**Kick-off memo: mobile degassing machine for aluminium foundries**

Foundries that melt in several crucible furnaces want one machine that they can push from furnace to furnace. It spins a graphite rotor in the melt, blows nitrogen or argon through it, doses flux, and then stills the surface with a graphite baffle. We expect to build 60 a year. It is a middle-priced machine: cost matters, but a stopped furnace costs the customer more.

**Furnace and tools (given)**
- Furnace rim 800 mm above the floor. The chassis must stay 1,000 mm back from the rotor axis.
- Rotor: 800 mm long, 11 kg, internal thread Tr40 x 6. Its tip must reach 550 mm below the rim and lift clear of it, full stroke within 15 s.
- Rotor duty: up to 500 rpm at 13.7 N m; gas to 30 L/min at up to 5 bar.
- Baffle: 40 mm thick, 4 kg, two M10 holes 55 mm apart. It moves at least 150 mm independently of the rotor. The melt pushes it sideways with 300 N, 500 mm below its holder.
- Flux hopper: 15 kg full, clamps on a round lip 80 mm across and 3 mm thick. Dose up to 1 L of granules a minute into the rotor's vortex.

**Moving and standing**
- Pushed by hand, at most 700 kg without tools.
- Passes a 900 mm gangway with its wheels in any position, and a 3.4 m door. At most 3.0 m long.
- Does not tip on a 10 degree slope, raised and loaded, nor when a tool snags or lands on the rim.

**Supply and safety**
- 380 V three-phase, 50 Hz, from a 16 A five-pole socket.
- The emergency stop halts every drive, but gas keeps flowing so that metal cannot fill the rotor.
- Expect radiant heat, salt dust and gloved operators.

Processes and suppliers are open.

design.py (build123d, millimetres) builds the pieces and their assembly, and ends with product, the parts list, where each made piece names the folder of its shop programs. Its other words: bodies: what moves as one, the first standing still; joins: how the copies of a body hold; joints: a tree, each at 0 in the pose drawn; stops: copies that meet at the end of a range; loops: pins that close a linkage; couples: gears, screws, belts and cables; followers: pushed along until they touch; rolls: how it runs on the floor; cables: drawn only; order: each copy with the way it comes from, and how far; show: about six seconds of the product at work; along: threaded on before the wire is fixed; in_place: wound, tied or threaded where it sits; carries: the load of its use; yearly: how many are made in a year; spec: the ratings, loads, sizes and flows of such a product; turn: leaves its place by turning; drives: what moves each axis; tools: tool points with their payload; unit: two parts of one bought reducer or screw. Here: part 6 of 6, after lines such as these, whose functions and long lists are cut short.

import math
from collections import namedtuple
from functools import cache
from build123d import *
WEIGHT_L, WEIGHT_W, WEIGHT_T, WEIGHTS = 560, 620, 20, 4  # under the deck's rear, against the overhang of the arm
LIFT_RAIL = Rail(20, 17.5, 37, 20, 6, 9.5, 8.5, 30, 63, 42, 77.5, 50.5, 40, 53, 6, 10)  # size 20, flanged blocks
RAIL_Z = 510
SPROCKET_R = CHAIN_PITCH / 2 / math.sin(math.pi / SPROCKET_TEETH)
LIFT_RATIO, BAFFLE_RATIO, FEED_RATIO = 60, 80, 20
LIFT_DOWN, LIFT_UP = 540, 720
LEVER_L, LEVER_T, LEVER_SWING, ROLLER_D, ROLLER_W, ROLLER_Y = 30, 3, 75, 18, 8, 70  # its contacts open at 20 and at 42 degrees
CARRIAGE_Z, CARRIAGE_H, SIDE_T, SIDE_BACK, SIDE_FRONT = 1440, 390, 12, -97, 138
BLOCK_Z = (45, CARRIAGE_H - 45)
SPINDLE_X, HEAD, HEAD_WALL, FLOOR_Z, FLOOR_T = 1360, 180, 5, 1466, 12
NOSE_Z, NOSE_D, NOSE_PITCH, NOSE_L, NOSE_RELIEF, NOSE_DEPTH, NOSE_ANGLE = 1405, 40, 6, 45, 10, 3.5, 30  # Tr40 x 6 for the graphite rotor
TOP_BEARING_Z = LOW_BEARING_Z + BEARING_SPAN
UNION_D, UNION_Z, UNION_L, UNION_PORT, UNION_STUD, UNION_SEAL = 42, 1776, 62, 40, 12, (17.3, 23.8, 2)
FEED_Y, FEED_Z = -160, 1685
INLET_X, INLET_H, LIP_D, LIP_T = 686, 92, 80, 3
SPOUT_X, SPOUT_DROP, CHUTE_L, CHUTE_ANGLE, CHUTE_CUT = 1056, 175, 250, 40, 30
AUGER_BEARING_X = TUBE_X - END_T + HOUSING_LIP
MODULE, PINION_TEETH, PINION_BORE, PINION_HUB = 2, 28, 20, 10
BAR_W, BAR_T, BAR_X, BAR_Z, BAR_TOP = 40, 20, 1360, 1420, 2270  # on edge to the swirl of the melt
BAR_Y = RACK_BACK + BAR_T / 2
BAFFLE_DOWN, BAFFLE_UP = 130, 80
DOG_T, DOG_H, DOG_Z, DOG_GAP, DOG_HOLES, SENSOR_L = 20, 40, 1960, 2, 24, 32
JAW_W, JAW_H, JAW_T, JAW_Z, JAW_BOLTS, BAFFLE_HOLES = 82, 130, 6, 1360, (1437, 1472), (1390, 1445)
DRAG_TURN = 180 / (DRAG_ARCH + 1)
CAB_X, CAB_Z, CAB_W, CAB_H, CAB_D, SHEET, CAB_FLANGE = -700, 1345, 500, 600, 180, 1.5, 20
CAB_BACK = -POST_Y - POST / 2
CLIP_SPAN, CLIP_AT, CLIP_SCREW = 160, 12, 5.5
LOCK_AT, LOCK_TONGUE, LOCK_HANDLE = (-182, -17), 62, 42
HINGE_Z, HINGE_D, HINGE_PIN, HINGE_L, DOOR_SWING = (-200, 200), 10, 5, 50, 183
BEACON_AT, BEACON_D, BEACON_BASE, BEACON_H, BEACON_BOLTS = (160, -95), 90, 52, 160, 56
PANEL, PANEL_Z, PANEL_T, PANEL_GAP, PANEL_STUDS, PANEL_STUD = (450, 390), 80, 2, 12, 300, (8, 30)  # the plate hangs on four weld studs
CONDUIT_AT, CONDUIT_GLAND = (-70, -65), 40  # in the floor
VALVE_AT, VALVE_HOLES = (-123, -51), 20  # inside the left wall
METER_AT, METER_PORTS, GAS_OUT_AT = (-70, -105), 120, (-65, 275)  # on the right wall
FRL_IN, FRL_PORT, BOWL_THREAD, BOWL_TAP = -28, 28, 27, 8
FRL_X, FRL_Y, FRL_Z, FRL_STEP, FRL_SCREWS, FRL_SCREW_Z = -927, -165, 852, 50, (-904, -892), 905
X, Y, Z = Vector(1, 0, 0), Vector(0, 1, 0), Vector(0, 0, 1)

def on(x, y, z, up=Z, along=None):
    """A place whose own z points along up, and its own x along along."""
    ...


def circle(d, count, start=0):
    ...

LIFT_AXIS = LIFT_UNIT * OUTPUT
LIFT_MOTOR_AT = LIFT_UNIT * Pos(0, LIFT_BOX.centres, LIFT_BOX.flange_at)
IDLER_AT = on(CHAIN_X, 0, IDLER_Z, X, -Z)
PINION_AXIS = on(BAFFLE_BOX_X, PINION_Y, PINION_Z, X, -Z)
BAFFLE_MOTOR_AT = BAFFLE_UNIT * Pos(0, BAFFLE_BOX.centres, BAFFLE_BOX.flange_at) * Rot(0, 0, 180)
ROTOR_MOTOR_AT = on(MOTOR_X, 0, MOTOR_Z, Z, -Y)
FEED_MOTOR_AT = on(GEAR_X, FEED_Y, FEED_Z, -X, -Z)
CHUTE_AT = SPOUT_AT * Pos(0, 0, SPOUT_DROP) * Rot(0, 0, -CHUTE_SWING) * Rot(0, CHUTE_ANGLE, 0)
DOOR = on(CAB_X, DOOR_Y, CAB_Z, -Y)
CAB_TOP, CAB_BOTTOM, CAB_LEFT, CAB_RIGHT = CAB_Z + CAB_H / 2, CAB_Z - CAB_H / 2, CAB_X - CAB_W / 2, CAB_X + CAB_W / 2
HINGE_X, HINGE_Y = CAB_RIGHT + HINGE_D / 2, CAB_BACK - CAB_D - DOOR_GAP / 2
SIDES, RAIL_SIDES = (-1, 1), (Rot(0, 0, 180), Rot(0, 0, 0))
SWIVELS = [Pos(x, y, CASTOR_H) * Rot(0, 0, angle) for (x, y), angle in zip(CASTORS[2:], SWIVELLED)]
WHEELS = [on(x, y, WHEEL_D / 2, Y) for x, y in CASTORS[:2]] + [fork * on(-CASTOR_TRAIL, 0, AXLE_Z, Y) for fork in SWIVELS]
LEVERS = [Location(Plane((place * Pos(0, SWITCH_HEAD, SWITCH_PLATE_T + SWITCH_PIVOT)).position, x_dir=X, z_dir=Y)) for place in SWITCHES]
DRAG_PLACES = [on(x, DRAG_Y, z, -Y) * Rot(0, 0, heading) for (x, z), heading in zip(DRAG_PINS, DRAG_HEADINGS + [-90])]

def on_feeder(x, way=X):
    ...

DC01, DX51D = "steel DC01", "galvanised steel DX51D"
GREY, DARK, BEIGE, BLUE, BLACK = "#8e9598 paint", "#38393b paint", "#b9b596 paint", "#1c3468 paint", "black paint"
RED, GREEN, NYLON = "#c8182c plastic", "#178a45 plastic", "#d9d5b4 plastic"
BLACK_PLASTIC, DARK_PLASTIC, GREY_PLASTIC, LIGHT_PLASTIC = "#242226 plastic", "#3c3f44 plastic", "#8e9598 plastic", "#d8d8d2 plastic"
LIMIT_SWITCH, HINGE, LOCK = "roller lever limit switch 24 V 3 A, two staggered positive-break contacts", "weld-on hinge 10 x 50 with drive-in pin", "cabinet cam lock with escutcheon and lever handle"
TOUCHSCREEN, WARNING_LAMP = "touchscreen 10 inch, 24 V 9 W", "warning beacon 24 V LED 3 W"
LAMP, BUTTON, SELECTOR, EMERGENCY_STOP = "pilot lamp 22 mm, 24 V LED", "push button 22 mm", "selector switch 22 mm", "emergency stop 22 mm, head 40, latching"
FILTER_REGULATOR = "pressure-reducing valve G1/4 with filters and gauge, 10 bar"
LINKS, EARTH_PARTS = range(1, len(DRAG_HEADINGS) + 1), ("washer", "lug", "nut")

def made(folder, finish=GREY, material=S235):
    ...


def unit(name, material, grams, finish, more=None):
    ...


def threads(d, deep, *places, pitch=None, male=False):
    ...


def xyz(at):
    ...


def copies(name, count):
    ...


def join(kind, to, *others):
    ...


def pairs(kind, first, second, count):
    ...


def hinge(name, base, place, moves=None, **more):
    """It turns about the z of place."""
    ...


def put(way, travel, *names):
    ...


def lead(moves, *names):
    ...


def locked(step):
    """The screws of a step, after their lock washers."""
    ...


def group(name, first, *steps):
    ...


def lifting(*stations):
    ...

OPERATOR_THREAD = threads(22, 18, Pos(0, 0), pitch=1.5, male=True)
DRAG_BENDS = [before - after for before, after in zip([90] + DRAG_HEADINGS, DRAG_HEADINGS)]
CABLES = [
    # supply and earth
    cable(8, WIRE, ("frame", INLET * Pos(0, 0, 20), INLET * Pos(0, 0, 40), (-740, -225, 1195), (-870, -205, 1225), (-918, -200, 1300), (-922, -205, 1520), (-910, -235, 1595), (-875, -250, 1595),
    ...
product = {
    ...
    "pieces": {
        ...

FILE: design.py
        "Moving end screw": {"bought": "ISO4762 M6x12", "finish": "blackened steel"},
        # cabinet
        "Cabinet shell": made("cabinet_shell", finish=BEIGE, material=DC01),
        "Cabinet roof": made("cabinet_roof", finish=BEIGE, material=DC01),
        "Cabinet floor": made("cabinet_floor", finish=BEIGE, material=DC01),
        "Door": made("door", finish=BEIGE, material=DC01),
        "Frame knuckle": unit(HINGE, "steel", 18, BEIGE),
        "Door knuckle": unit(HINGE, "steel", 18, BEIGE),
        "Hinge pin": unit(HINGE, "steel", 8.7, "zinc steel"),
        "Door seal": unit("self-adhesive EPDM foam strip 12 x 7", "foam", 26, "black rubber"),
        "Lock case": unit(LOCK, "zinc", 110, "chrome", threads(22, 16, Pos(0, 0), pitch=1.5, male=True)),
        "Lock tongue": unit(LOCK, "steel", 90, "zinc steel"),
        "Lock handle": unit(LOCK, "zinc", 60, "chrome"),
        "Lock nut": unit("panel nut M22 x 1.5", "steel", 7.9, "zinc steel", threads(22, 4, Pos(0, 0, 4), pitch=1.5)),
        "Screen case": unit(TOUCHSCREEN, "PC", 950, "#26272a plastic"),
        "Screen glass": unit(TOUCHSCREEN, "glass", 140, "#4b4f52 plastic"),
        "Screen bed": unit(TOUCHSCREEN, "foam", 0.4, "black rubber"),
        "Screen clip": unit("panel mounting clip M4", "steel", 10, "zinc steel", threads(4, 8, Pos(0, CLIP_SCREW, -CLIP_AT))),
        "Clip screw": {"bought": "ISO4762 M4x25", "finish": "blackened steel"},
        "Legend plate": unit("legend holder 30 x 50 with window", "ABS", 1.9, BLACK_PLASTIC),
        "Legend window": unit("legend holder 30 x 50 with window", "PC", 0.3, "white plastic"),
        "Lamp bezel": unit(LAMP, "PC", 9.6, BLACK_PLASTIC, OPERATOR_THREAD),
        "Red lens": unit(LAMP, "PC", 7.6, RED),
        "Green lens": unit(LAMP, "PC", 7.6, GREEN),
        "Button bezel": unit(BUTTON, "zinc", 68, "chrome", OPERATOR_THREAD),
        "Green button": unit(BUTTON, "PC", 4.8, GREEN),
        "Red button": unit(BUTTON, "PC", 4.8, RED),
        "Selector bezel": unit(SELECTOR, "zinc", 68, "chrome", OPERATOR_THREAD),
        "Selector knob": unit(SELECTOR, "PC", 7.9, BLACK_PLASTIC),
        "Emergency stop bezel": unit(EMERGENCY_STOP, "zinc", 68, "chrome", OPERATOR_THREAD),
        "Emergency stop head": unit(EMERGENCY_STOP, "PC", 21, RED),
        "Contact block": unit("contact and lamp block with ring nut, 24 V 3 A", "PA6", 35, BLACK_PLASTIC, threads(22, 12, Pos(0, 0), pitch=1.5)),
        "Beacon grommet": unit("rubber grommet for a 14 mm hole, 4 mm cable", "rubber EPDM", 1.2, "black rubber"),
        "Beacon base": unit(WARNING_LAMP, "ABS", 150, "#8f8c80 plastic", threads(4, 10, *[Pos(x, y, 10) for x, y in circle(BEACON_BOLTS, 3, 90)])),
        "Beacon dome": unit(WARNING_LAMP, "PC", 150, RED),
        "Beacon screw": {"bought": "ISO4762 M4x10", "finish": "blackened steel"},
        "Mounting plate": made("mounting_plate", finish="zinc steel", material=DX51D),
        "Panel stud": unit("weld stud M8 x 30, ISO 13918 PT", "steel", 12, "copper", threads(8, PANEL_STUD[1] - 2, Pos(0, 0, PANEL_STUD[1]), male=True)),
        "Panel spacer": unit("spacer 10.5 x 18 x 12", "steel", 16, "zinc steel"),
        "Panel washer": {"bought": "ISO7089 M8"},
        "Panel nut": {"bought": "ISO7040 M8"},
        "Wall washer": {"bought": "ISO7089 M8"},
        "Cabinet screw": {"bought": "ISO4762 M8x70", "finish": "blackened steel"},
        "Cabinet washer": {"bought": "ISO7089 M8"},
        "Cabinet nut": {"bought": "ISO7040 M8"},
        "DIN rail": unit("top-hat rail EN 60715 35 x 7.5", "steel", 94, "zinc steel"),
        "Short DIN rail": unit("top-hat rail EN 60715 35 x 7.5, 110 long", "steel", 41, "zinc steel"),
        "DIN rail screw": {"bought": "TAPPING 4.2x9.5"},
        "Main breaker": unit("circuit breaker 3-pole 400 V C10", "PA6", 330, LIGHT_PLASTIC),
        "Control breaker": unit("circuit breaker 1-pole 230 V C2", "PA6", 110, LIGHT_PLASTIC),
        "Main contactor": unit("contactor 400 V 12 A with mirror contact, coil 24 V", "PA6", 350, LIGHT_PLASTIC),
        "Power supply": unit("power supply 230 V to 24 V 2.5 A, 60 W", "PA6", 260, LIGHT_PLASTIC),
        "Brake rectifier": unit("brake rectifier 380 V to 170 V 1 A", "PA6", 80, LIGHT_PLASTIC),
        "PLC": unit("PLC 24 V, 16 inputs, 16 relay outputs, RS-485", "PA6", 450, DARK_PLASTIC),
        "Terminal strip": unit("terminal strip, 13 three-level poles 2.5 mm2, with earth feet", "PA6", 160, LIGHT_PLASTIC),
        "Reversing contactors": unit("interlocked reversing contactor pair 400 V 6 A, coils 24 V", "PA6", 420, LIGHT_PLASTIC),
        "Motor protector": unit("motor protection switch 400 V, 0.6 to 2.5 A, with two auxiliary contacts", "PA6", 270, DARK_PLASTIC),
        "Load monitor": unit("motor shaft power monitor 400 V, 0.5 to 5 A, two limits", "PA6", 300, LIGHT_PLASTIC),
        "Phase relay": unit("phase sequence and phase loss relay 400 V", "PA6", 90, LIGHT_PLASTIC),
        "Safety relay": unit("safety relay 24 V, two channels, monitored reset, three contacts 6 A", "PA6", 190, "#d2c31e plastic"),
        "Inverter": unit("frequency inverter 380 V 0.75 kW 2.5 A with fan", "ABS", 900, DARK_PLASTIC),
        "Inverter screw": {"bought": "TAPPING 4.2x9.5"},
        "Supply inlet": unit("appliance inlet IEC 60309, 400 V 16 A, 3P+N+E", "PA6", 120, RED),
        "Inlet screw": {"bought": "ISO4762 M4x16", "finish": "blackened steel"},
        "Inlet nut": {"bought": "ISO10511 M4"},
        "Earth stud": unit("weld stud M6 x 16, ISO 13918 PT", "steel", 3.7, "copper", threads(6, 14, Pos(0, 0, 16), male=True)),
        "Earth washer": unit("toothed lock washer DIN 6798 A 6.4", "steel", 0.3, "zinc steel"),
        "Earth lug": unit("ring terminal M6, 2.5 mm2", "copper", 1.9, "nickel"),
        "Earth nut": {"bought": "ISO4032 M6"},
        "Filter fan": unit("filter fan 24 V 3 W, 20 m3/h, cut-out 92", "ABS", 190, LIGHT_PLASTIC),
        "Outlet filter": unit("outlet filter, cut-out 92", "ABS", 71, LIGHT_PLASTIC),
        "Filter screw": {"bought": "TAPPING 4.2x9.5"},
        "Conduit gland": unit("conduit gland M25 x 1.5 for 20 mm conduit, with three-hole cord grip", "PA6", 26, BLACK_PLASTIC, threads(25, 9, Pos(0, 0), pitch=1.5, male=True)),
        "Gland nut": unit("gland nut M25 x 1.5", "PA6", 1.6, BLACK_PLASTIC, threads(25, 5, Pos(0, 0, 5), pitch=1.5)),
        "Entry gland": unit("cable gland M40 x 1.5 with multi-hole insert", "PA6", 82, BLACK_PLASTIC, threads(CONDUIT_GLAND, 10, Pos(0, 0), pitch=1.5, male=True)),
        "Entry nut": unit("gland nut M40 x 1.5", "PA6", 7.2, BLACK_PLASTIC, threads(CONDUIT_GLAND, 7, Pos(0, 0, 7), pitch=1.5)),
        "Gas grommet": unit("rubber grommet for a 14 mm hole", "rubber EPDM", 1, "black rubber"),
        # gas
        "Regulator": unit(FILTER_REGULATOR, "aluminium", 520, BLACK, threads(BOWL_THREAD, BOWL_TAP, *[on(x, 0, -20, -Z) for x in (0, FRL_STEP)], pitch=1.5)),
        "First bowl": unit(FILTER_REGULATOR, "PC", 19, "clear", threads(BOWL_THREAD, BOWL_TAP, Pos(0, 0, BOWL_TAP), pitch=1.5, male=True)),
        "Second bowl": unit(FILTER_REGULATOR, "PC", 33, "clear", threads(BOWL_THREAD, BOWL_TAP, Pos(0, 0, BOWL_TAP), pitch=1.5, male=True)),
        "Regulator ring": unit(FILTER_REGULATOR, "PA6", 3.2, RED),
        "Gauge rim": unit(FILTER_REGULATOR, "steel", 4.7, "chrome"),
        "Regulator screw": {"bought": "TAPPING 4.2x9.5"},
        "Gas valve": unit("solenoid valve G1/4 24 V 4 W with pressure switch", "aluminium", 190, "aluminium", threads(4, 8, *[Pos(0, side * VALVE_HOLES / 2, 8) for side in SIDES])),
        "Valve screw": {"bought": "ISO4762 M4x8", "finish": "blackened steel"},
        "Flowmeter": unit("panel flowmeter 3 to 30 L/min with needle valve", "acrylic", 180, "clear", threads(16, 22, *[Pos(0, side * METER_PORTS / 2) for side in SIDES], pitch=1.5, male=True)),
        "Flowmeter nut": unit("panel nut M16 x 1.5", "brass", 6.1, "nickel", threads(16, 4, Pos(0, 0, 4), pitch=1.5)),
    },
    "bodies": {
        "frame": ["Deck plate-1"],
        "near wheel": ["Fixed wheel-1"],
        "far wheel": ["Fixed wheel-2"],
        "near swivel": ["Swivel fork-1", "Brake pedal-1"],
        "far swivel": ["Swivel fork-2", "Brake pedal-2"],
        "near swivel wheel": ["Swivel wheel-1"],
        "far swivel wheel": ["Swivel wheel-2"],
        "lower lever": ["Switch lever-1"],
        "upper lever": ["Switch lever-2"],
        "lift motor": ["Lift motor rotor-1", "Lift worm-1"],
        "sprocket": ["Lift worm wheel-1", "Lift shaft-1", "Reducer key-1", "Sprocket key-1", "Sprocket-1", "End washer-1", "End washer-2",
            "Shaft end lock washer-1", "Shaft end lock washer-2", "Shaft end screw-1", "Shaft end screw-2"],
        "pinion": ["Reducer key-2", "End washer-3", "End washer-4", "Shaft end lock washer-3", "Shaft end lock washer-4", "Shaft end screw-3",
            "Shaft end screw-4", "Baffle worm wheel-1", "Pinion shaft-1", "Pinion key-1", "Pinion-1"],
        "idler": ["Idler sprocket-1"],
        "carriage": [*copies("Lift block", 4), "Near side plate-1", "Far side plate-1", *copies("Lift block lock washer", 16),
            *copies("Lift block screw", 16), "Back plate-1", *copies("Back plate screw", 6), "Switch cam-1", *copies("Cam screw", 2), "Drag chain arm-1",
            *copies("Drag chain arm screw", 2), "Chain anchor-1", *copies("Anchor lock washer", 4), *copies("Anchor screw", 4),
            "Front plate-1", *copies("Front plate lock washer", 12), *copies("Front plate screw", 12), "Arm-1", *copies("Thread bush", 10), "Hatch lid-1",
            *copies("Hatch screw", 4), "Bundle clip-1", "Conduit clip-1", "Gas tube clip-1", *copies("Cable clip screw", 3),
            *copies("Root gusset", 2), "Head box-1", "Head floor-1", "Guide rib-1", *copies("Feeder lug", 2), "Head cover-1",
            "Union stay-1", *copies("Cover screw", 2), *copies("Cover spacer", 2), *copies("Cover lip screw", 2), "Shield disc-1", "Shield rim-1",
            "Shield board-1", *copies("Shield spacer", 4), *copies("Board sleeve", 4), *copies("Shield washer", 4), *copies("Shield screw", 4), "Cartridge-1",
            *copies("Cartridge lock washer", 6), *copies("Cartridge screw", 6), "Spindle seal-1", *copies("Spindle bearing outer", 2), "Bearing cap-1",
            *copies("Bearing cap lock washer", 6), *copies("Bearing cap screw", 6), "Union body-1", "Union mount-1", "Mount washer-1", "Mount nut-1",
            "Motor base-1", "Motor plate-1", *copies("Motor gusset", 2), *copies("Motor base washer", 4), *copies("Motor base lock washer", 4),
            *copies("Motor base screw", 4), "Rotor motor frame-1", "Rotor motor stator-1", "Rotor motor bearings-1", "Rotor motor cowl-1", "Rotor motor label-1",
            *copies("Motor foot screw", 4), *copies("Motor foot washer", 4), *copies("Motor foot nut", 4), *copies("Belt", 2), "Feeder shelf-1",
            "Feeder apron-1", "Feeder rib-1", *copies("Apron lock washer", 2), *copies("Apron screw", 2), "Feeder motor frame-1", "Feeder motor stator-1",
            "Feeder motor bearings-1", "Feeder motor cowl-1", "Feeder motor label-1", "Feeder gear case-1", *copies("Gear case lock washer", 4), *copies("Gear case screw", 4),
            "Feed tube-1", *copies("Tube flange", 2), *copies("Tube ear", 2), "Inlet pipe-1", "Inlet lip-1", "Spout-1", "Chute-1", *copies("Ear lock washer", 4),
            *copies("Ear screw", 4), "Feed housing-1", "Feed end cap-1", *copies("Housing screw", 8), "Auger bearing outer-1", "Auger circlip-1", *copies("Auger seal", 2),
            "Auger bush-1", "Tip plate-1", "Tip shelf-1", "Tip rib-1", *copies("Tip plate washer", 4), *copies("Tip plate lock washer", 4), *copies("Tip plate screw", 4),
            "Baffle motor frame-1", "Baffle motor stator-1", "Baffle motor bearings-1", "Baffle motor cowl-1", "Baffle motor label-1",
            "Baffle reducer housing-1", *copies("Baffle reducer cover", 2), "Baffle reducer bearings-1", "Baffle flange bolts-1",
            *copies("Baffle reducer washer", 4), *copies("Baffle reducer screw", 4), *copies("Baffle reducer nut", 4), "Guide plate-1",
            "Pinion bush-1", *copies("Baffle block", 2), *copies("Baffle block screw", 8),
            *copies("Stop screw", 2), *copies("Proximity sensor", 2), *copies("Sensor nut", 2), "Drag pins-21", "Drag chain moving end-1", "Cable clamp-2",
            *copies("Moving end screw", 2), "Earth stud-5", "Earth washer-5", "Earth lug-5", "Earth nut-5"],
        "spindle": ["Spindle-1", "Rotor coupling-1", *copies("Spindle bearing inner", 2), "Bearing sleeve-1", "Pulley sleeve-1", "Spindle key-1", "Spindle pulley-1",
            "Spindle nut-1", "Union seal-1", "Union stem-1"],
        "rotor motor": ["Rotor motor rotor-1", "Motor pulley-1", "Pulley washer-1", "Pulley lock washer-1", "Pulley screw-1"],
        "feeder motor": ["Feeder motor rotor-1"],
        "auger": ["Feeder gear output-1", "Gear hub-1", "Auger hub-1", "Coupling spider-1", "Gear hub screw-1", "Auger hub screw-1", "Auger shaft-1",
            "Auger flight-1", "Return flight-1", "Auger key-1", "Auger bearing inner-1"],
        "baffle motor": ["Baffle motor rotor-1", "Baffle worm-1"],
        "baffle": ["Baffle bar-1", "Baffle rail-1", *copies("Baffle rail screw", 11), "Rack-1", *copies("Rack screw", 4), "Baffle dog-1",
            *copies("Dog lock washer", 2), *copies("Dog screw", 2), *copies("Baffle jaw", 2), *copies("Jaw lock washer", 2), *copies("Jaw screw", 2),
            *copies("Jaw nut", 2)],
        "door": ["Door-1", *copies("Door knuckle", 2), "Door seal-1", "Lock case-1", "Lock nut-1", "Screen case-1", "Screen glass-1", "Screen bed-1",
            *copies("Screen clip", 4), *copies("Clip screw", 4), *copies("Legend plate", 8), *copies("Legend window", 8), *copies("Lamp bezel", 2), "Red lens-1",
            "Green lens-1", *copies("Button bezel", 4), *copies("Green button", 2), *copies("Red button", 2), "Selector bezel-1", "Selector knob-1",
            "Emergency stop bezel-1", "Emergency stop head-1", *copies("Contact block", 8), "Earth stud-2", "Earth washer-2", "Earth lug-2", "Earth nut-2"],
        "lock": ["Lock tongue-1", "Lock handle-1"],
        **{f"link {k}": [f"Drag link-{k}", f"Drag pins-{k}"] for k in LINKS},
    },
    "joins": [
        *join("weld", "Deck plate-1", *copies("Long skirt", 2), *copies("End skirt", 2), *copies("Deck beam", 2), *copies("Castor stool", 4), "Regulator post-1", "Cabinet post-1", *copies("Short post", 2)),
        *[[plate, above, "weld"] for plate, above in zip(copies("Counterweight", WEIGHTS), ["Deck plate-1", *copies("Counterweight", WEIGHTS)])],
        *join("weld", "End skirt-1", *copies("Counterweight", 4)),
        *join("weld", "Counterweight-4", "Low counterweight-1"),
        *[[pad, stool, "weld"] for pad, stool in zip(copies("Front pad", 2) + copies("Castor pad", 2), copies("Castor stool", 4))],
        *join("weld", "Regulator post-1", "Side tie-1", "Cross tie-1", "Handle arm-1"),
        *join("weld", "Short post-1", "Side tie-2", "Cross tie-1", "Handle arm-2"),
        *join("weld", "Cabinet post-1", "Side tie-1", "Cross tie-2"),
        *join("weld", "Short post-2", "Side tie-2", "Cross tie-2"),
        *join("weld", "Regulator post-1", "Crush sleeve-1", "Crush sleeve-2"),
        *join("weld", "Cabinet post-1", "Crush sleeve-3", "Crush sleeve-4"),
        *join("weld", "Push bar-1", *copies("Handle arm", 2)),
        *[[plug, post, "press"] for plug, post in zip(copies("Tube plug", 4), ["Regulator post-1", "Cabinet post-1", *copies("Short post", 2)])],
        *join("weld", "Foot plate-1", "Column-1", *copies("Upright", 2), *copies("Foot gusset", 3), "Idler cheek-1"),
        *join("weld", "Column-1", *copies("Foot gusset", 3), *copies("Buffer lug", 2), *copies("Rail strip", 2)),
        *join("weld", "Cap plate-1", "Column-1", *copies("Upright", 2)),
        *join("weld", "Upright-1", "Drag chain plate-1", *copies("Conduit eye", 3)),
        *join("weld", "Upright-2", *copies("Conduit eye", 3)),
        *[[stud, metal, "weld"] for stud, metal in zip(copies("Earth stud", 5), ("Cabinet shell-1", "Door-1", "Regulator post-1", "Drag chain plate-1", "Front plate-1"))],  # stud welds
        *join("weld", "Arm-1", "Front plate-1", *copies("Root gusset", 2), "Head box-1", *copies("Feeder lug", 2), *copies("Thread bush", 10)),
        *join("weld", "Front plate-1", *copies("Root gusset", 2)),
        *join("weld", "Head box-1", "Head floor-1", "Guide plate-1"),
        *join("weld", "Guide plate-1", "Guide rib-1"),
        *join("weld", "Head cover-1", "Union stay-1"),
        *join("weld", "Shield disc-1", "Shield rim-1"),
        *join("weld", "Motor base-1", "Motor plate-1", *copies("Motor gusset", 2)),
        *join("weld", "Motor plate-1", *copies("Motor gusset", 2)),
        *join("weld", "Feeder shelf-1", "Feeder apron-1", "Feeder rib-1"),
        *join("weld", "Feeder apron-1", "Feeder rib-1"),
        *join("weld", "Tip plate-1", "Tip shelf-1", "Tip rib-1"),
        *join("weld", "Tip shelf-1", "Tip rib-1"),
        *join("weld", "Feed tube-1", *copies("Tube flange", 2), *copies("Tube ear", 2), "Inlet pipe-1", "Spout-1"),
        *join("weld", "Inlet pipe-1", "Inlet lip-1"),
        *join("weld", "Spout-1", "Chute-1"),
        *join("weld", "Auger shaft-1", "Auger flight-1", "Return flight-1"),
        *join("weld", "Cabinet shell-1", "Cabinet roof-1", "Cabinet floor-1", *copies("Frame knuckle", 2), *copies("Panel stud", 4)),
        *join("weld", "Door-1", *copies("Door knuckle", 2)),
        *join("glue", "Door-1", "Door seal-1"),
        *join("press", "Cartridge-1", "Spindle seal-1"),
        *join("press", "Spindle-1", *copies("Spindle bearing inner", 2)),
        *join("press", "Feed housing-1", "Auger seal-1", "Auger bearing outer-1"),
        *join("press", "Auger shaft-1", "Auger bearing inner-1"),
        *join("press", "Feed end cap-1", "Auger bush-1", "Auger seal-2"),
        *join("press", "Guide plate-1", "Pinion bush-1"),
        *join("press", "Regulator-1", "Regulator ring-1", "Gauge rim-1"),
        *pairs("press", "Hinge pin", "Frame knuckle", 2),
        *join("snap", "DIN rail-1", "Main breaker-1", "Control breaker-1", "Main contactor-1", "Power supply-1", "Brake rectifier-1"),
        *join("snap", "DIN rail-2", "PLC-1", "Terminal strip-1"),
        *join("snap", "DIN rail-3", *copies("Reversing contactors", 2), *copies("Motor protector", 2)),
        *join("snap", "Short DIN rail-1", "Load monitor-1", "Phase relay-1", "Safety relay-1"),
        *join("snap", "Clamp plate-2", *copies("Conduit grommet", 2)),
        *join("snap", "Cabinet roof-1", "Beacon grommet-1"),
        *pairs("snap", "Eye grommet", "Conduit eye", 3),
        *join("snap", "Feed housing-1", "Auger circlip-1"),
        *join("snap", "Cabinet shell-1", *copies("Gas grommet", 2)),
    ],
    "joints": [
        {"name": "lift", "type": "slide", "on": "frame", "moves": "carriage", "at": [0, 0, CARRIAGE_Z + CARRIAGE_H / 2], "axis": [0, 0, 1], "range": [-LIFT_DOWN, LIFT_UP]},
        hinge("sprocket", "frame", LIFT_AXIS),
        hinge("idler", "frame", IDLER_AT),
        hinge("lift motor", "frame", LIFT_MOTOR_AT),
        hinge("rotor", "carriage", on(SPINDLE_X, 0, TOP_BEARING_Z, -Z), "spindle"),  # clockwise from above, so that the melt screws the rotor tight
        hinge("rotor motor", "carriage", ROTOR_MOTOR_AT),
        hinge("flux screw", "carriage", on_feeder(AUGER_BEARING_X, -X), "auger"),  # this way the flight carries toward the spout and pushes the shaft onto its bearing
        hinge("feeder motor", "carriage", FEED_MOTOR_AT),
        {"name": "baffle", "type": "slide", "on": "carriage", "moves": "baffle", "at": [BAR_X, BAR_Y, DOG_Z], "axis": [0, 0, 1], "range": [-BAFFLE_DOWN, BAFFLE_UP]},
        hinge("pinion", "carriage", PINION_AXIS),
        hinge("baffle motor", "carriage", BAFFLE_MOTOR_AT),
        hinge("lower lever", "frame", LEVERS[0], range=[0, LEVER_SWING]),
        hinge("upper lever", "frame", LEVERS[1] * Rot(180, 0, 0), range=[0, LEVER_SWING]),
        hinge("door", "frame", Pos(HINGE_X, HINGE_Y, CAB_Z), range=[0, DOOR_SWING], after={"lock": 90}),
        hinge("lock", "door", DOOR * Pos(*LOCK_AT), range=[0, 90], holds_by=["Lock tongue-1", "Lock case-1"]),
        hinge("near swivel", "frame", SWIVELS[0]),
        hinge("far swivel", "frame", SWIVELS[1]),
        *[hinge(name, base, place) for name, base, place in zip(("near wheel", "far wheel", "near swivel wheel", "far swivel wheel"), ("frame", "frame", "near swivel", "far swivel"), WHEELS)],
        *[hinge(f"link {k}", f"link {k - 1}" if k > 1 else "frame", place, range=[bend - DRAG_TURN - 3, bend + 3], limp=True) for k, place, bend in zip(LINKS, DRAG_PLACES, DRAG_BENDS)],
    ],
    "stops": [
        {"joint": "lift", "at": -LIFT_DOWN, "between": ["Far side plate-1", "Buffer-1"]},
        {"joint": "lift", "at": LIFT_UP, "between": ["Far side plate-1", "Buffer-2"]},
        {"joint": "baffle", "at": -BAFFLE_DOWN, "between": ["Baffle dog-1", "Stop screw-1"]},
        {"joint": "baffle", "at": BAFFLE_UP, "between": ["Baffle dog-1", "Stop screw-2"]},
    ],
    "loops": [{"between": [f"link {LINKS[-1]}", "carriage"], "at": xyz(DRAG_PLACES[-1]), "axis": [0, 1, 0]}],

    "couples": [
        {"follows": "sprocket", "drive": "lift", "ratio": -math.degrees(1 / SPROCKET_R), "between": ["Sprocket-1", "Chain anchor-1"], "belt": "Roller chain-1"},
        {"follows": "idler", "drive": "sprocket", "between": ["Idler sprocket-1", "Sprocket-1"], "belt": "Roller chain-1"},
        {"follows": "lift motor", "drive": "sprocket", "ratio": LIFT_RATIO, "between": ["Lift worm-1", "Lift worm wheel-1"], "unit": True},
        {"follows": "rotor motor", "drive": "rotor", "between": ["Motor pulley-1", "Spindle pulley-1"], "belt": "Belt-1"},
        {"follows": "feeder motor", "drive": "flux screw", "ratio": FEED_RATIO, "between": ["Feeder motor rotor-1", "Feeder gear output-1"], "unit": True},
        {"follows": "pinion", "drive": "baffle", "ratio": math.degrees(2 / (MODULE * PINION_TEETH)), "between": ["Pinion-1", "Rack-1"]},
        {"follows": "baffle motor", "drive": "pinion", "ratio": BAFFLE_RATIO, "between": ["Baffle worm-1", "Baffle worm wheel-1"], "unit": True},
    ],
    "followers": [{"joint": name, "between": [f"Switch lever-{k}", "Switch cam-1"], "toward": -1} for k, name in ((1, "lower lever"), (2, "upper lever"))],
    "rolls": {"along": [1, 0, 0], "wheels": [["near wheel", "Fixed wheel-1"], ["far wheel", "Fixed wheel-2"]]},
    # lift: 5.1 N m x 60 x 0.6 on a radius of 43.2; rotor: 5.1 N m x 2.8 x 0.96; flux screw: 1.57 N m x 20 x 0.9; baffle: 1.7 N m x 80 x 0.48 on a radius of 28
    "drives": [
        {"joint": "lift", "by": ["Lift motor stator-1", "Lift motor rotor-1"], "rated": 4250, "peak": 8500, "speed": 105, "brake": True},
        {"joint": "rotor", "by": ["Rotor motor stator-1", "Rotor motor rotor-1"], "rated": 13.7, "peak": 20.5, "speed": 3000},
        {"joint": "flux screw", "by": ["Feeder motor stator-1", "Feeder motor rotor-1"], "rated": 28, "peak": 42, "speed": 420},
        {"joint": "baffle", "by": ["Baffle motor stator-1", "Baffle motor rotor-1"], "rated": 2300, "peak": 4000, "speed": 50},
    ],
    # the graphite rotor and the graphite baffle
    "tools": [{"on": "Rotor coupling-1", "at": [SPINDLE_X, 0, NOSE_Z], "payload_kg": 11}, {"on": "Baffle jaw-1", "at": [BAR_X, BAR_Y - JAW_W / 2, JAW_Z], "payload_kg": 4}],
    "carries": [{"on": ["Rotor coupling-1"], "newtons": 110}, {"on": ["Inlet lip-1"], "newtons": 150}, {"on": [*copies("Baffle jaw", 2)], "newtons": 300}],  # rotor, full hopper, baffle in the melt
    "cables": CABLES,
    "order": [
        # the cart is welded and set on its castors
        {"put": ["Deck plate-1"]},
        put(-Z, 100, *copies("Long skirt", 2), *copies("Castor stool", 4)),
        put(-Z, 100, *copies("End skirt", 2)),
        *[put(-Z, 100, name) for name in copies("Counterweight", WEIGHTS)],
        put(-Z, 100, "Low counterweight-1"),
        put(-Z, 100, *copies("Deck beam", 2)),
        put(-Z, 40, *copies("Front pad", 2), *copies("Castor pad", 2)),
        put(Z, 40, "Regulator post-1", "Cabinet post-1", *copies("Short post", 2)),
        put(-Y, 60, *copies("Crush sleeve", 4)),
        put(Z, 600, *copies("Side tie", 2)),
        put(Z, 600, *copies("Cross tie", 2)),
        put(-X, 40, *copies("Handle arm", 2)),
        put(-X, 40, "Push bar-1"),
        put(X, 20, "Earth stud-3"),
        put(Z, 30, *copies("Tube plug", 4)),
        *[put(-Z, 40, f"Fixed fork-{k}", f"Fixed wheel-{k}", f"Front brake pedal-{k}") for k in (1, 2)],
        *[put(-Z, 40, f"Swivel plate-{k}", f"Swivel fork-{k}", f"Brake pedal-{k}", f"Swivel wheel-{k}") for k in (1, 2)],
        *locked(put(-Z, 200, *copies("Castor screw", 16)[:8])),
        *[step for way, a, b in ((-X, 9, 10), (X, 11, 12), (-Y, 13, 15), (Y, 14, 16)) for step in locked(lead([Z * -25, way * 50, Z * -200], f"Castor screw-{a}", f"Castor screw-{b}"))],
        # column, rails and carriage
        group("column", ["Foot plate-1"], put(Z, 40, "Column-1", *copies("Upright", 2), "Idler cheek-1"), put(Z, 2500, *copies("Foot gusset", 3)), put(Z, 40, "Cap plate-1"),
              put(-Y, 20, "Rail strip-1"), put(Y, 20, "Rail strip-2"),
              put(Y, 40, *copies("Buffer lug", 2)), put(-Y, 40, "Drag chain plate-1"), put(-X, 60, *copies("Conduit eye", 3)), put(X, 20, "Earth stud-4"), lead([Z * 15, X * -60], *copies("Eye grommet", 3))),
        put(Z, 60, "@column"),
        lead([Z * 120, Y * -600], "Foot screw-1", "Foot screw-3", "Plumbing screw-4"),
        lead([Z * 120, Y * 600], "Foot screw-2", "Foot screw-4", "Plumbing screw-2"),
        lead([Z * 120, X * 200], "Plumbing screw-1"),
        lead([Z * 120, X * -100, Y * -600], "Plumbing screw-3"),
        *[lead([Z * -28, way * 40, Z * -250], f"Foot {part}-{k}", f"Foot {part}-{k + 2}") for part in ("washer", "nut") for k, way in ((1, Y), (2, -Y))],
        put(-Y, 40, "Lift rail-1"),
        put(Y, 40, "Lift rail-2"),
        put(-Y, 40, *copies("Lift rail screw", 2 * LIFT_RAIL.holes)[:LIFT_RAIL.holes]),
        put(Y, 40, *copies("Lift rail screw", 2 * LIFT_RAIL.holes)[LIFT_RAIL.holes:]),
        *[lead([Z * (RAIL_Z - 45 - CARRIAGE_Z - BLOCK_Z[k - 1]), Y * 60 * side], f"Lift block-{k + 1 + side}") for side in SIDES for k in (2, 1)],
        put(Z, 30, "Buffer-1"),
        put(-Z, 30, "Buffer-2"),
        put(-Y, 40, "Near side plate-1"),
        put(Y, 40, "Far side plate-1"),
        *locked(put(-Y, 30, *copies("Lift block screw", 16)[:8])),
        *locked(put(Y, 30, *copies("Lift block screw", 16)[8:])),
        group("back", ["Back plate-1"], put(-X, 20, "Switch cam-1"), put(X, 20, *copies("Cam screw", 2))),
        lead([X * -10, Y * -260], "@back"),
        put(-X, 30, *copies("Back plate screw", 6)),
        put(-Y, 30, "Drag chain arm-1"),
        put(-Y, 30, *copies("Drag chain arm screw", 2)),
        *[group(f"switch {k}", [f"Switch plate-{k}"], put(X, 20, f"Limit switch-{k}", f"Switch lever-{k}"), put(X, 45, *copies("Limit switch screw", 8)[4 * k - 4:4 * k])) for k in (1, 2)],
        *[lead([X * 8, Y * 120], f"@switch {k}") for k in (1, 2)],
        put(-X, 20, *copies("Clamp plate", 2)),
        *locked(put(-X, 75, *copies("Clamp screw", 8))),
        put(-X, 20, *copies("Conduit grommet", 2)),
        # lift drive
        put(Z, 40, "Lift reducer housing-1", *copies("Lift reducer cover", 2), "Lift reducer bearings-1", "Lift worm wheel-1", "Lift worm-1", "Lift flange bolts-1",
            "Lift motor frame-1", "Lift motor stator-1", "Lift motor rotor-1", "Lift motor bearings-1", "Lift motor cowl-1", "Lift motor brake-1"),
        *locked(lead([Z * 165, X * -40], "Lift reducer screw-1", "Lift reducer screw-2")),
        *locked(lead([Z * 165, X * 40], "Lift reducer screw-3", "Lift reducer screw-4")),
        group("lift shaft", ["Lift shaft-1"], put(-Y, 15, "Reducer key-1", "Sprocket key-1"), put(X, 70, "Sprocket-1"), put(X, 10, "End washer-2"), *locked(put(X, 30, "Shaft end screw-2"))),
        put(X, 140, "@lift shaft"),
        put(-X, 10, "End washer-1"),
        *locked(put(-X, 30, "Shaft end screw-1")),
        put(-Y, 120, "Idler sprocket-1", "Idler race-1"),
        put(-Y, 120, "Idler spacer-1"),
        put(X, 20, "Idler washer-1"),
        put(X, 70, "Idler bolt-1"),
        *[lead([X * -17, Y * -120], name) for name in ("Idler lock washer-1", "Idler nut-1")],
        # cabinet and gas
        group("cabinet", ["Cabinet shell-1"], put(Z, 30, "Cabinet roof-1"), put(-Z, 30, "Cabinet floor-1"), put(X, 20, *copies("Frame knuckle", 2)), put(-Y, 25, "Earth stud-1", *copies("Panel stud", 4)),
              put(Z, 15, "Beacon grommet-1"), put(Z, 20, "Beacon base-1", "Beacon dome-1"), lead([Z * -40, Y * -200], *copies("Beacon screw", 3)),
              put(Y, 40, "Supply inlet-1", "Conduit gland-1"), put(Y, 60, *copies("Inlet screw", 4)), put(-Y, 40, *copies("Inlet nut", 4), "Gland nut-1"), lead([Z * 35, Y * -200], "Entry gland-1"),
              put(-Z, 15, "Entry nut-1"), put(-Z, 40, "Filter fan-1"), put(-Z, 20, *copies("Filter screw", 8)[:4]), put(X, 20, "Outlet filter-1"), put(X, 20, *copies("Filter screw", 8)[4:]),
              put(Y, 15, "Gas grommet-1"), put(X, 15, "Gas grommet-2"), put(X, 40, "Flowmeter-1"), put(-X, 30, *copies("Flowmeter nut", 2))),
        put(-Y, 80, "@cabinet"),
        put(-Y, 200, *copies("Wall washer", 4)),
        put(-Y, 280, *copies("Cabinet screw", 4)),
        put(Y, 25, *copies("Cabinet washer", 4)),
        put(Y, 25, *copies("Cabinet nut", 4)),
        put(-Y, 200, *copies("Panel spacer", 4)),
        group("panel", ["Mounting plate-1"], put(-Y, 20, *copies("DIN rail", 3), "Short DIN rail-1"), put(-Y, 20, *copies("DIN rail screw", 8)),
              put(-Y, 20, "Main breaker-1", "Control breaker-1", "Main contactor-1", "Power supply-1", "Brake rectifier-1", "PLC-1", "Terminal strip-1"),
              put(-Y, 20, *copies("Reversing contactors", 2), *copies("Motor protector", 2), "Load monitor-1", "Phase relay-1", "Safety relay-1"),
              put(-Y, 20, *copies("Inverter", 2)), put(-Y, 130, *copies("Inverter screw", 4))),
        put(-Y, 200, "@panel"),
        put(-Y, 200, *copies("Panel washer", 4)),
        put(-Y, 200, *copies("Panel nut", 4)),
        lead([X * 24, Y * -110], "Gas valve-1"),
        put(-X, 20, *copies("Valve screw", 2)),
        group("door", ["Door-1"], put(X, 20, *copies("Door knuckle", 2)), put(Y, 25, "Earth stud-2"), put(Y, 30, "Door seal-1"),
              put(-Y, 60, "Screen case-1", "Screen bed-1", "Screen glass-1"), lead([Z * 5, Y * 60], "Screen clip-1", "Screen clip-2"), lead([Z * -5, Y * 60], "Screen clip-3", "Screen clip-4"), put(Y, 60, *copies("Clip screw", 4)),
              *[put(-Y, 10, f"Legend plate-{k}", f"Legend window-{k}") for k in range(1, 9)],
              *[put(-Y, 30, *operator) for operator in (("Lamp bezel-1", "Red lens-1"), ("Lamp bezel-2", "Green lens-1"), ("Button bezel-1", "Green button-1"), ("Button bezel-2", "Green button-2"),
                                                        ("Selector bezel-1", "Selector knob-1"), ("Emergency stop bezel-1", "Emergency stop head-1"), ("Button bezel-3", "Red button-1"), ("Button bezel-4", "Red button-2"))],
              put(Y, 30, *copies("Contact block", 8)), put(-Y, 30, "Lock case-1"), put(Y, 30, "Lock nut-1"), put(Y, 45, "Lock tongue-1"), put(-Y, 15, "Lock handle-1"),
              *[put(Y, 25, f"Earth {part}-2") for part in EARTH_PARTS]),
        *[put(way, 25, f"Earth {part}-{k}") for k, way in ((1, -Y), (3, X), (4, X)) for part in EARTH_PARTS],
        {**lead([X * 16, Y * -150], "@door"), "turn": {"at": [CAB_LEFT + CAB_FLANGE, CAB_BACK - CAB_D, CAB_Z], "axis": [0, 0, 1], "angle": -2}},
        put(Z, 60, *copies("Hinge pin", 2)),
        put(-Y, 30, "Regulator-1", "First bowl-1", "Second bowl-1", "Regulator ring-1", "Gauge rim-1"),
        put(-Y, 60, *copies("Regulator screw", 2)),
        # arm
        group("arm", ["Arm-1"], put(Z, 20, *copies("Thread bush", 10)[:4]), put(-Y, 20, *copies("Thread bush", 10)[4:]), put(-X, 20, "Front plate-1"),
              group("head", ["Head box-1"], put(-Z, 20, "Head floor-1")), put(X, 20, "@head"),  # bored and faced before it is welded on
              put(Z, 100, *copies("Root gusset", 2)), put(-Y, 20, "Guide plate-1", *copies("Feeder lug", 2)), put(-X, 20, "Guide rib-1"),
              *[put(X, 25, f"Earth {part}-5") for part in ("stud", *EARTH_PARTS)]),
        put(X, 40, "@arm"),  # let down onto the toes while the carriage rests on its lower buffer
        *locked(put(X, 35, *copies("Front plate screw", 12))),
        put(-Z, 140, "Chain anchor-1"),
        *locked(put(X, 35, *copies("Anchor screw", 4))),
        {"put": ["Roller chain-1"], "in_place": "wound"},  # laid over both sprockets and pinned to the anchor
        put(Z, 25, "Jack nut-1"),
        put(Z, 65, "Jack screw-1"),
        # rotor drive
        group("spindle", ["Cartridge-1"], put(-Z, 50, "Spindle seal-1"), put(-Z, 310, "Spindle-1"),
              put(Z, 290, "Spindle bearing inner-1", "Spindle bearing outer-1"), put(Z, 270, "Bearing sleeve-1"), put(Z, 130, "Spindle bearing inner-2", "Spindle bearing outer-2"),
              put(Z, 110, "Bearing cap-1"), *locked(put(Z, 80, *copies("Bearing cap screw", 6))),
              put(Z, 110, "Pulley sleeve-1"), put(Y, 30, "Spindle key-1"), put(Z, 70, "Spindle pulley-1"), put(Z, 40, "Spindle nut-1")),
        put(Z, 350, "@spindle"),
        *locked(put(-Z, 70, *copies("Cartridge screw", 6))),
        put(-Z, 70, "Rotor coupling-1"),
        group("rotor motor", ["Motor base-1"], put(Z, 20, "Motor plate-1"), put(-X, 20, *copies("Motor gusset", 2)),
              put(X, 20, "Rotor motor frame-1", "Rotor motor stator-1", "Rotor motor rotor-1", "Rotor motor bearings-1", "Rotor motor cowl-1", "Rotor motor label-1"),
              *[put(way, 40, f"Motor foot {part}-{k}", f"Motor foot {part}-{k + 1}") for part in ("washer", "nut") for k, way in ((1, -Y), (3, Y))],
              put(-X, 35, *copies("Motor foot screw", 4)), put(-Z, 50, "Motor pulley-1"), put(-Z, 10, "Pulley washer-1"), *locked(put(-Z, 25, "Pulley screw-1"))),
        put(Z, 80, "@rotor motor"),
        *[{"put": [name], "in_place": "wound"} for name in copies("Belt", 2)],  # drawn in through the head, and laid on the motor's pulley through the hatch
        put(Z, 200, *copies("Motor base washer", 4)),
        *locked(put(Z, 200, *copies("Motor base screw", 4))),
        put(Y, 20, "Hatch lid-1"),
        put(Y, 20, *copies("Hatch screw", 4)),
        group("cover", ["Head cover-1"], put(Z, 20, "Union stay-1")),
        put(Z, 40, "@cover"),
        put(Z, 20, *copies("Cover screw", 2)),
        put(-Z, 30, *copies("Cover spacer", 2)),
        put(X, 20, *copies("Cover lip screw", 2)),
        put(Z, 50, "Union seal-1"),
        group("union", ["Union stem-1", "Union body-1"], put(Y, 20, "Union mount-1")),
        put(Z, 60, "@union"),
        put(Y, 20, "Mount washer-1"),
        put(Y, 20, "Mount nut-1"),
        # baffle lift
        put(X, 30, "Pinion bush-1", *copies("Baffle block", 2), *copies("Stop screw", 2)),
        put(-X, 25, *copies("Baffle block screw", 8), *copies("Proximity sensor", 2)),
        put(-X, 30, *copies("Sensor nut", 2)),
        group("baffle bar", ["Baffle bar-1"], put(-X, 20, "Baffle rail-1"), put(-X, 30, *copies("Baffle rail screw", 11)), put(-Y, 20, "Rack-1"), put(Y, 40, *copies("Rack screw", 4))),
        put(Z, 750, "@baffle bar"),
        put(-Y, 40, "Baffle dog-1"),
        *locked(put(Y, 50, *copies("Dog screw", 2))),
        put(-Y, 40, *copies("Baffle jaw", 2)),
        *locked(put(-X, 75, *copies("Jaw screw", 2))),
        put(X, 25, *copies("Jaw nut", 2)),
        group("pinion shaft", ["Pinion shaft-1"], put(Y, 15, "Pinion key-1"), put(X, 40, "Pinion-1"), put(X, 10, "End washer-4"), *locked(put(X, 30, "Shaft end screw-4"))),
        put(X, 230, "@pinion shaft"),
        put(Y, 15, "Reducer key-2"),
        group("tip bracket", ["Tip plate-1"], put(Z, 20, "Tip shelf-1"), put(-Y, 20, "Tip rib-1")),
        put(-Y, 40, "@tip bracket"),
        put(-Y, 20, *copies("Tip plate washer", 4)),
        *locked(put(-Y, 35, *copies("Tip plate screw", 4))),  # tightened last, once the reducer sits on its shaft
        group("baffle gearmotor", ["Baffle reducer housing-1", *copies("Baffle reducer cover", 2), "Baffle reducer bearings-1", "Baffle worm wheel-1", "Baffle worm-1", "Baffle flange bolts-1",
                                   "Baffle motor frame-1", "Baffle motor stator-1", "Baffle motor rotor-1", "Baffle motor bearings-1", "Baffle motor cowl-1", "Baffle motor label-1"],
              put(-X, 30, "Baffle reducer nut-1", "Baffle reducer nut-2"), put(X, 30, "Baffle reducer nut-3", "Baffle reducer nut-4")),
        put(-X, 130, "@baffle gearmotor"),
        put(-Z, 20, *copies("Baffle reducer washer", 4)),
        put(-Z, 40, *copies("Baffle reducer screw", 4)),
        put(-X, 10, "End washer-3"),
        *locked(put(-X, 30, "Shaft end screw-3")),
        # heat shield
        put(-Z, 20, *copies("Shield spacer", 4)),
        group("shield", ["Shield disc-1"], put(-Z, 20, "Shield rim-1")),
        put(-Z, 110, "@shield"),
        put(-Z, 110, "Shield board-1"),
        put(-Z, 40, *copies("Board sleeve", 4)),
        put(-Z, 40, *copies("Shield washer", 4)),
        put(-Z, 70, *copies("Shield screw", 4)),
        # cable clips and flux feeder
        put(-Y, 20, "Bundle clip-1", "Conduit clip-1"),
        put(Z, 20, "Gas tube clip-1"),
        put(-Y, 30, "Cable clip screw-1", "Cable clip screw-2"),
        put(Z, 30, "Cable clip screw-3"),
        group("auger", ["Auger shaft-1"], put(X, 600, "Auger flight-1"), put(X, 80, "Return flight-1")),
        group("feed tube", ["Feed tube-1"], put(-X, 20, "Tube flange-1"), put(X, 20, "Tube flange-2"), put(Y, 20, *copies("Tube ear", 2)), put(Z, 40, "Inlet pipe-1"), put(Z, 20, "Inlet lip-1"),
              put(-Z, 40, "Spout-1"), put(-Z, 40, "Chute-1"), put(X, 640, "@auger"),
              group("feed housing", ["Feed housing-1"], put(X, 30, "Auger bearing inner-1", "Auger bearing outer-1"), put(X, 20, "Auger circlip-1"), put(X, 20, "Auger seal-1")),
              put(-X, 60, "@feed housing"),
              group("feed end", ["Feed end cap-1"], put(-X, 35, "Auger bush-1"), put(-X, 20, "Auger seal-2")), put(X, 40, "@feed end"),
              put(-X, 50, *copies("Housing screw", 8)[:4]), put(X, 30, *copies("Housing screw", 8)[4:]),
              put(Z, 60, "Auger key-1"), put(-X, 40, "Auger hub-1"), put(Z, 40, "Auger hub screw-1"), put(-X, 20, "Coupling spider-1")),
        put(-Y, 100, "@feed tube"),
        *locked(put(Z, 60, *copies("Ear screw", 4))),
        group("feeder shelf", ["Feeder shelf-1"], put(-Z, 20, "Feeder apron-1"), put(-Y, 20, "Feeder rib-1")),
        put(-Y, 40, "@feeder shelf"),
        *locked(put(-Y, 30, *copies("Apron screw", 2))),
        group("feeder motor", ["Feeder gear case-1", "Feeder gear output-1", "Feeder motor frame-1", "Feeder motor stator-1", "Feeder motor rotor-1", "Feeder motor bearings-1", "Feeder motor cowl-1", "Feeder motor label-1"],
              put(X, 40, "Gear hub-1"), put(Z, 20, "Gear hub screw-1")),
        lead([X * -25, Y * -200], "@feeder motor"),
        *locked(put(Z, 160, *copies("Gear case screw", 4))),
        # drag chain
        put(X, 60, "Drag chain fixed end-1", "Cable clamp-1"),
        lead([X * 50, Y * -120], *copies("Fixed end screw", 2)),
        put(-X, 50, "Drag chain moving end-1", "Cable clamp-2"),
        lead([X * -50, Y * -120], *copies("Moving end screw", 2)),
        # the chain comes ready linked, with the cables laid in, and its end links snap onto the brackets
        *[{"put": [f"{part}-{k}"], "in_place": "threaded"} for k in LINKS for part in ("Drag link", "Drag pins")],
        {"put": [f"Drag pins-{LINKS[-1] + 1}"], "in_place": "threaded"},
    ],
    "show": [
        {"move": {"baffle": BAFFLE_UP - 20}, "seconds": 0.5},
        *lifting(-1, -2, -3, -4),
        {"move": {"rotor": 540}, "seconds": 0.5},
        {"move": {"rotor": 1800, "flux screw": 720}, "seconds": 1.25, "steady": True},
        {"move": {"baffle": 20 - BAFFLE_DOWN, "rotor": 2520}, "seconds": 1},
        {"move": {"rotor": 3240}, "seconds": 0.75},
        *lifting(-3, -2, -1, 0, 1, 2, 3, 4, 5),
    ],
    "spec": {
        "grams": 637000,
        "volts": 380, "watts": 2800,
        "mates": [["Rotor coupling-1", "Tr40x6"]],
        "flows": [{"of": "nitrogen", "bar": 5, "bore": 6, "in": [SPINDLE_X - UNION_D / 2 - 15, 0, UNION_Z + UNION_PORT], "out": [SPINDLE_X, 0, NOSE_Z + 3]},
                  {"of": "flux granules", "bar": 0, "bore": 12, "in": [INLET_X, FEED_Y, FEED_Z + INLET_H - 3], "out": xyz(CHUTE_AT * Pos(0, 0, CHUTE_L - 20))}],
        "loads": [{"joint": "rotor", "newton_metres": 13.7}, {"joint": "flux screw", "newton_metres": 20}, {"joint": "baffle", "newtons": 300},
                  {"on": "Baffle jaw-1", "newtons": 300, "way": [1, 0, 0], "at": [BAR_X, BAR_Y - JAW_W / 2, JAW_Z - 500]}],  # the swirl of the melt on the baffle
    },
}
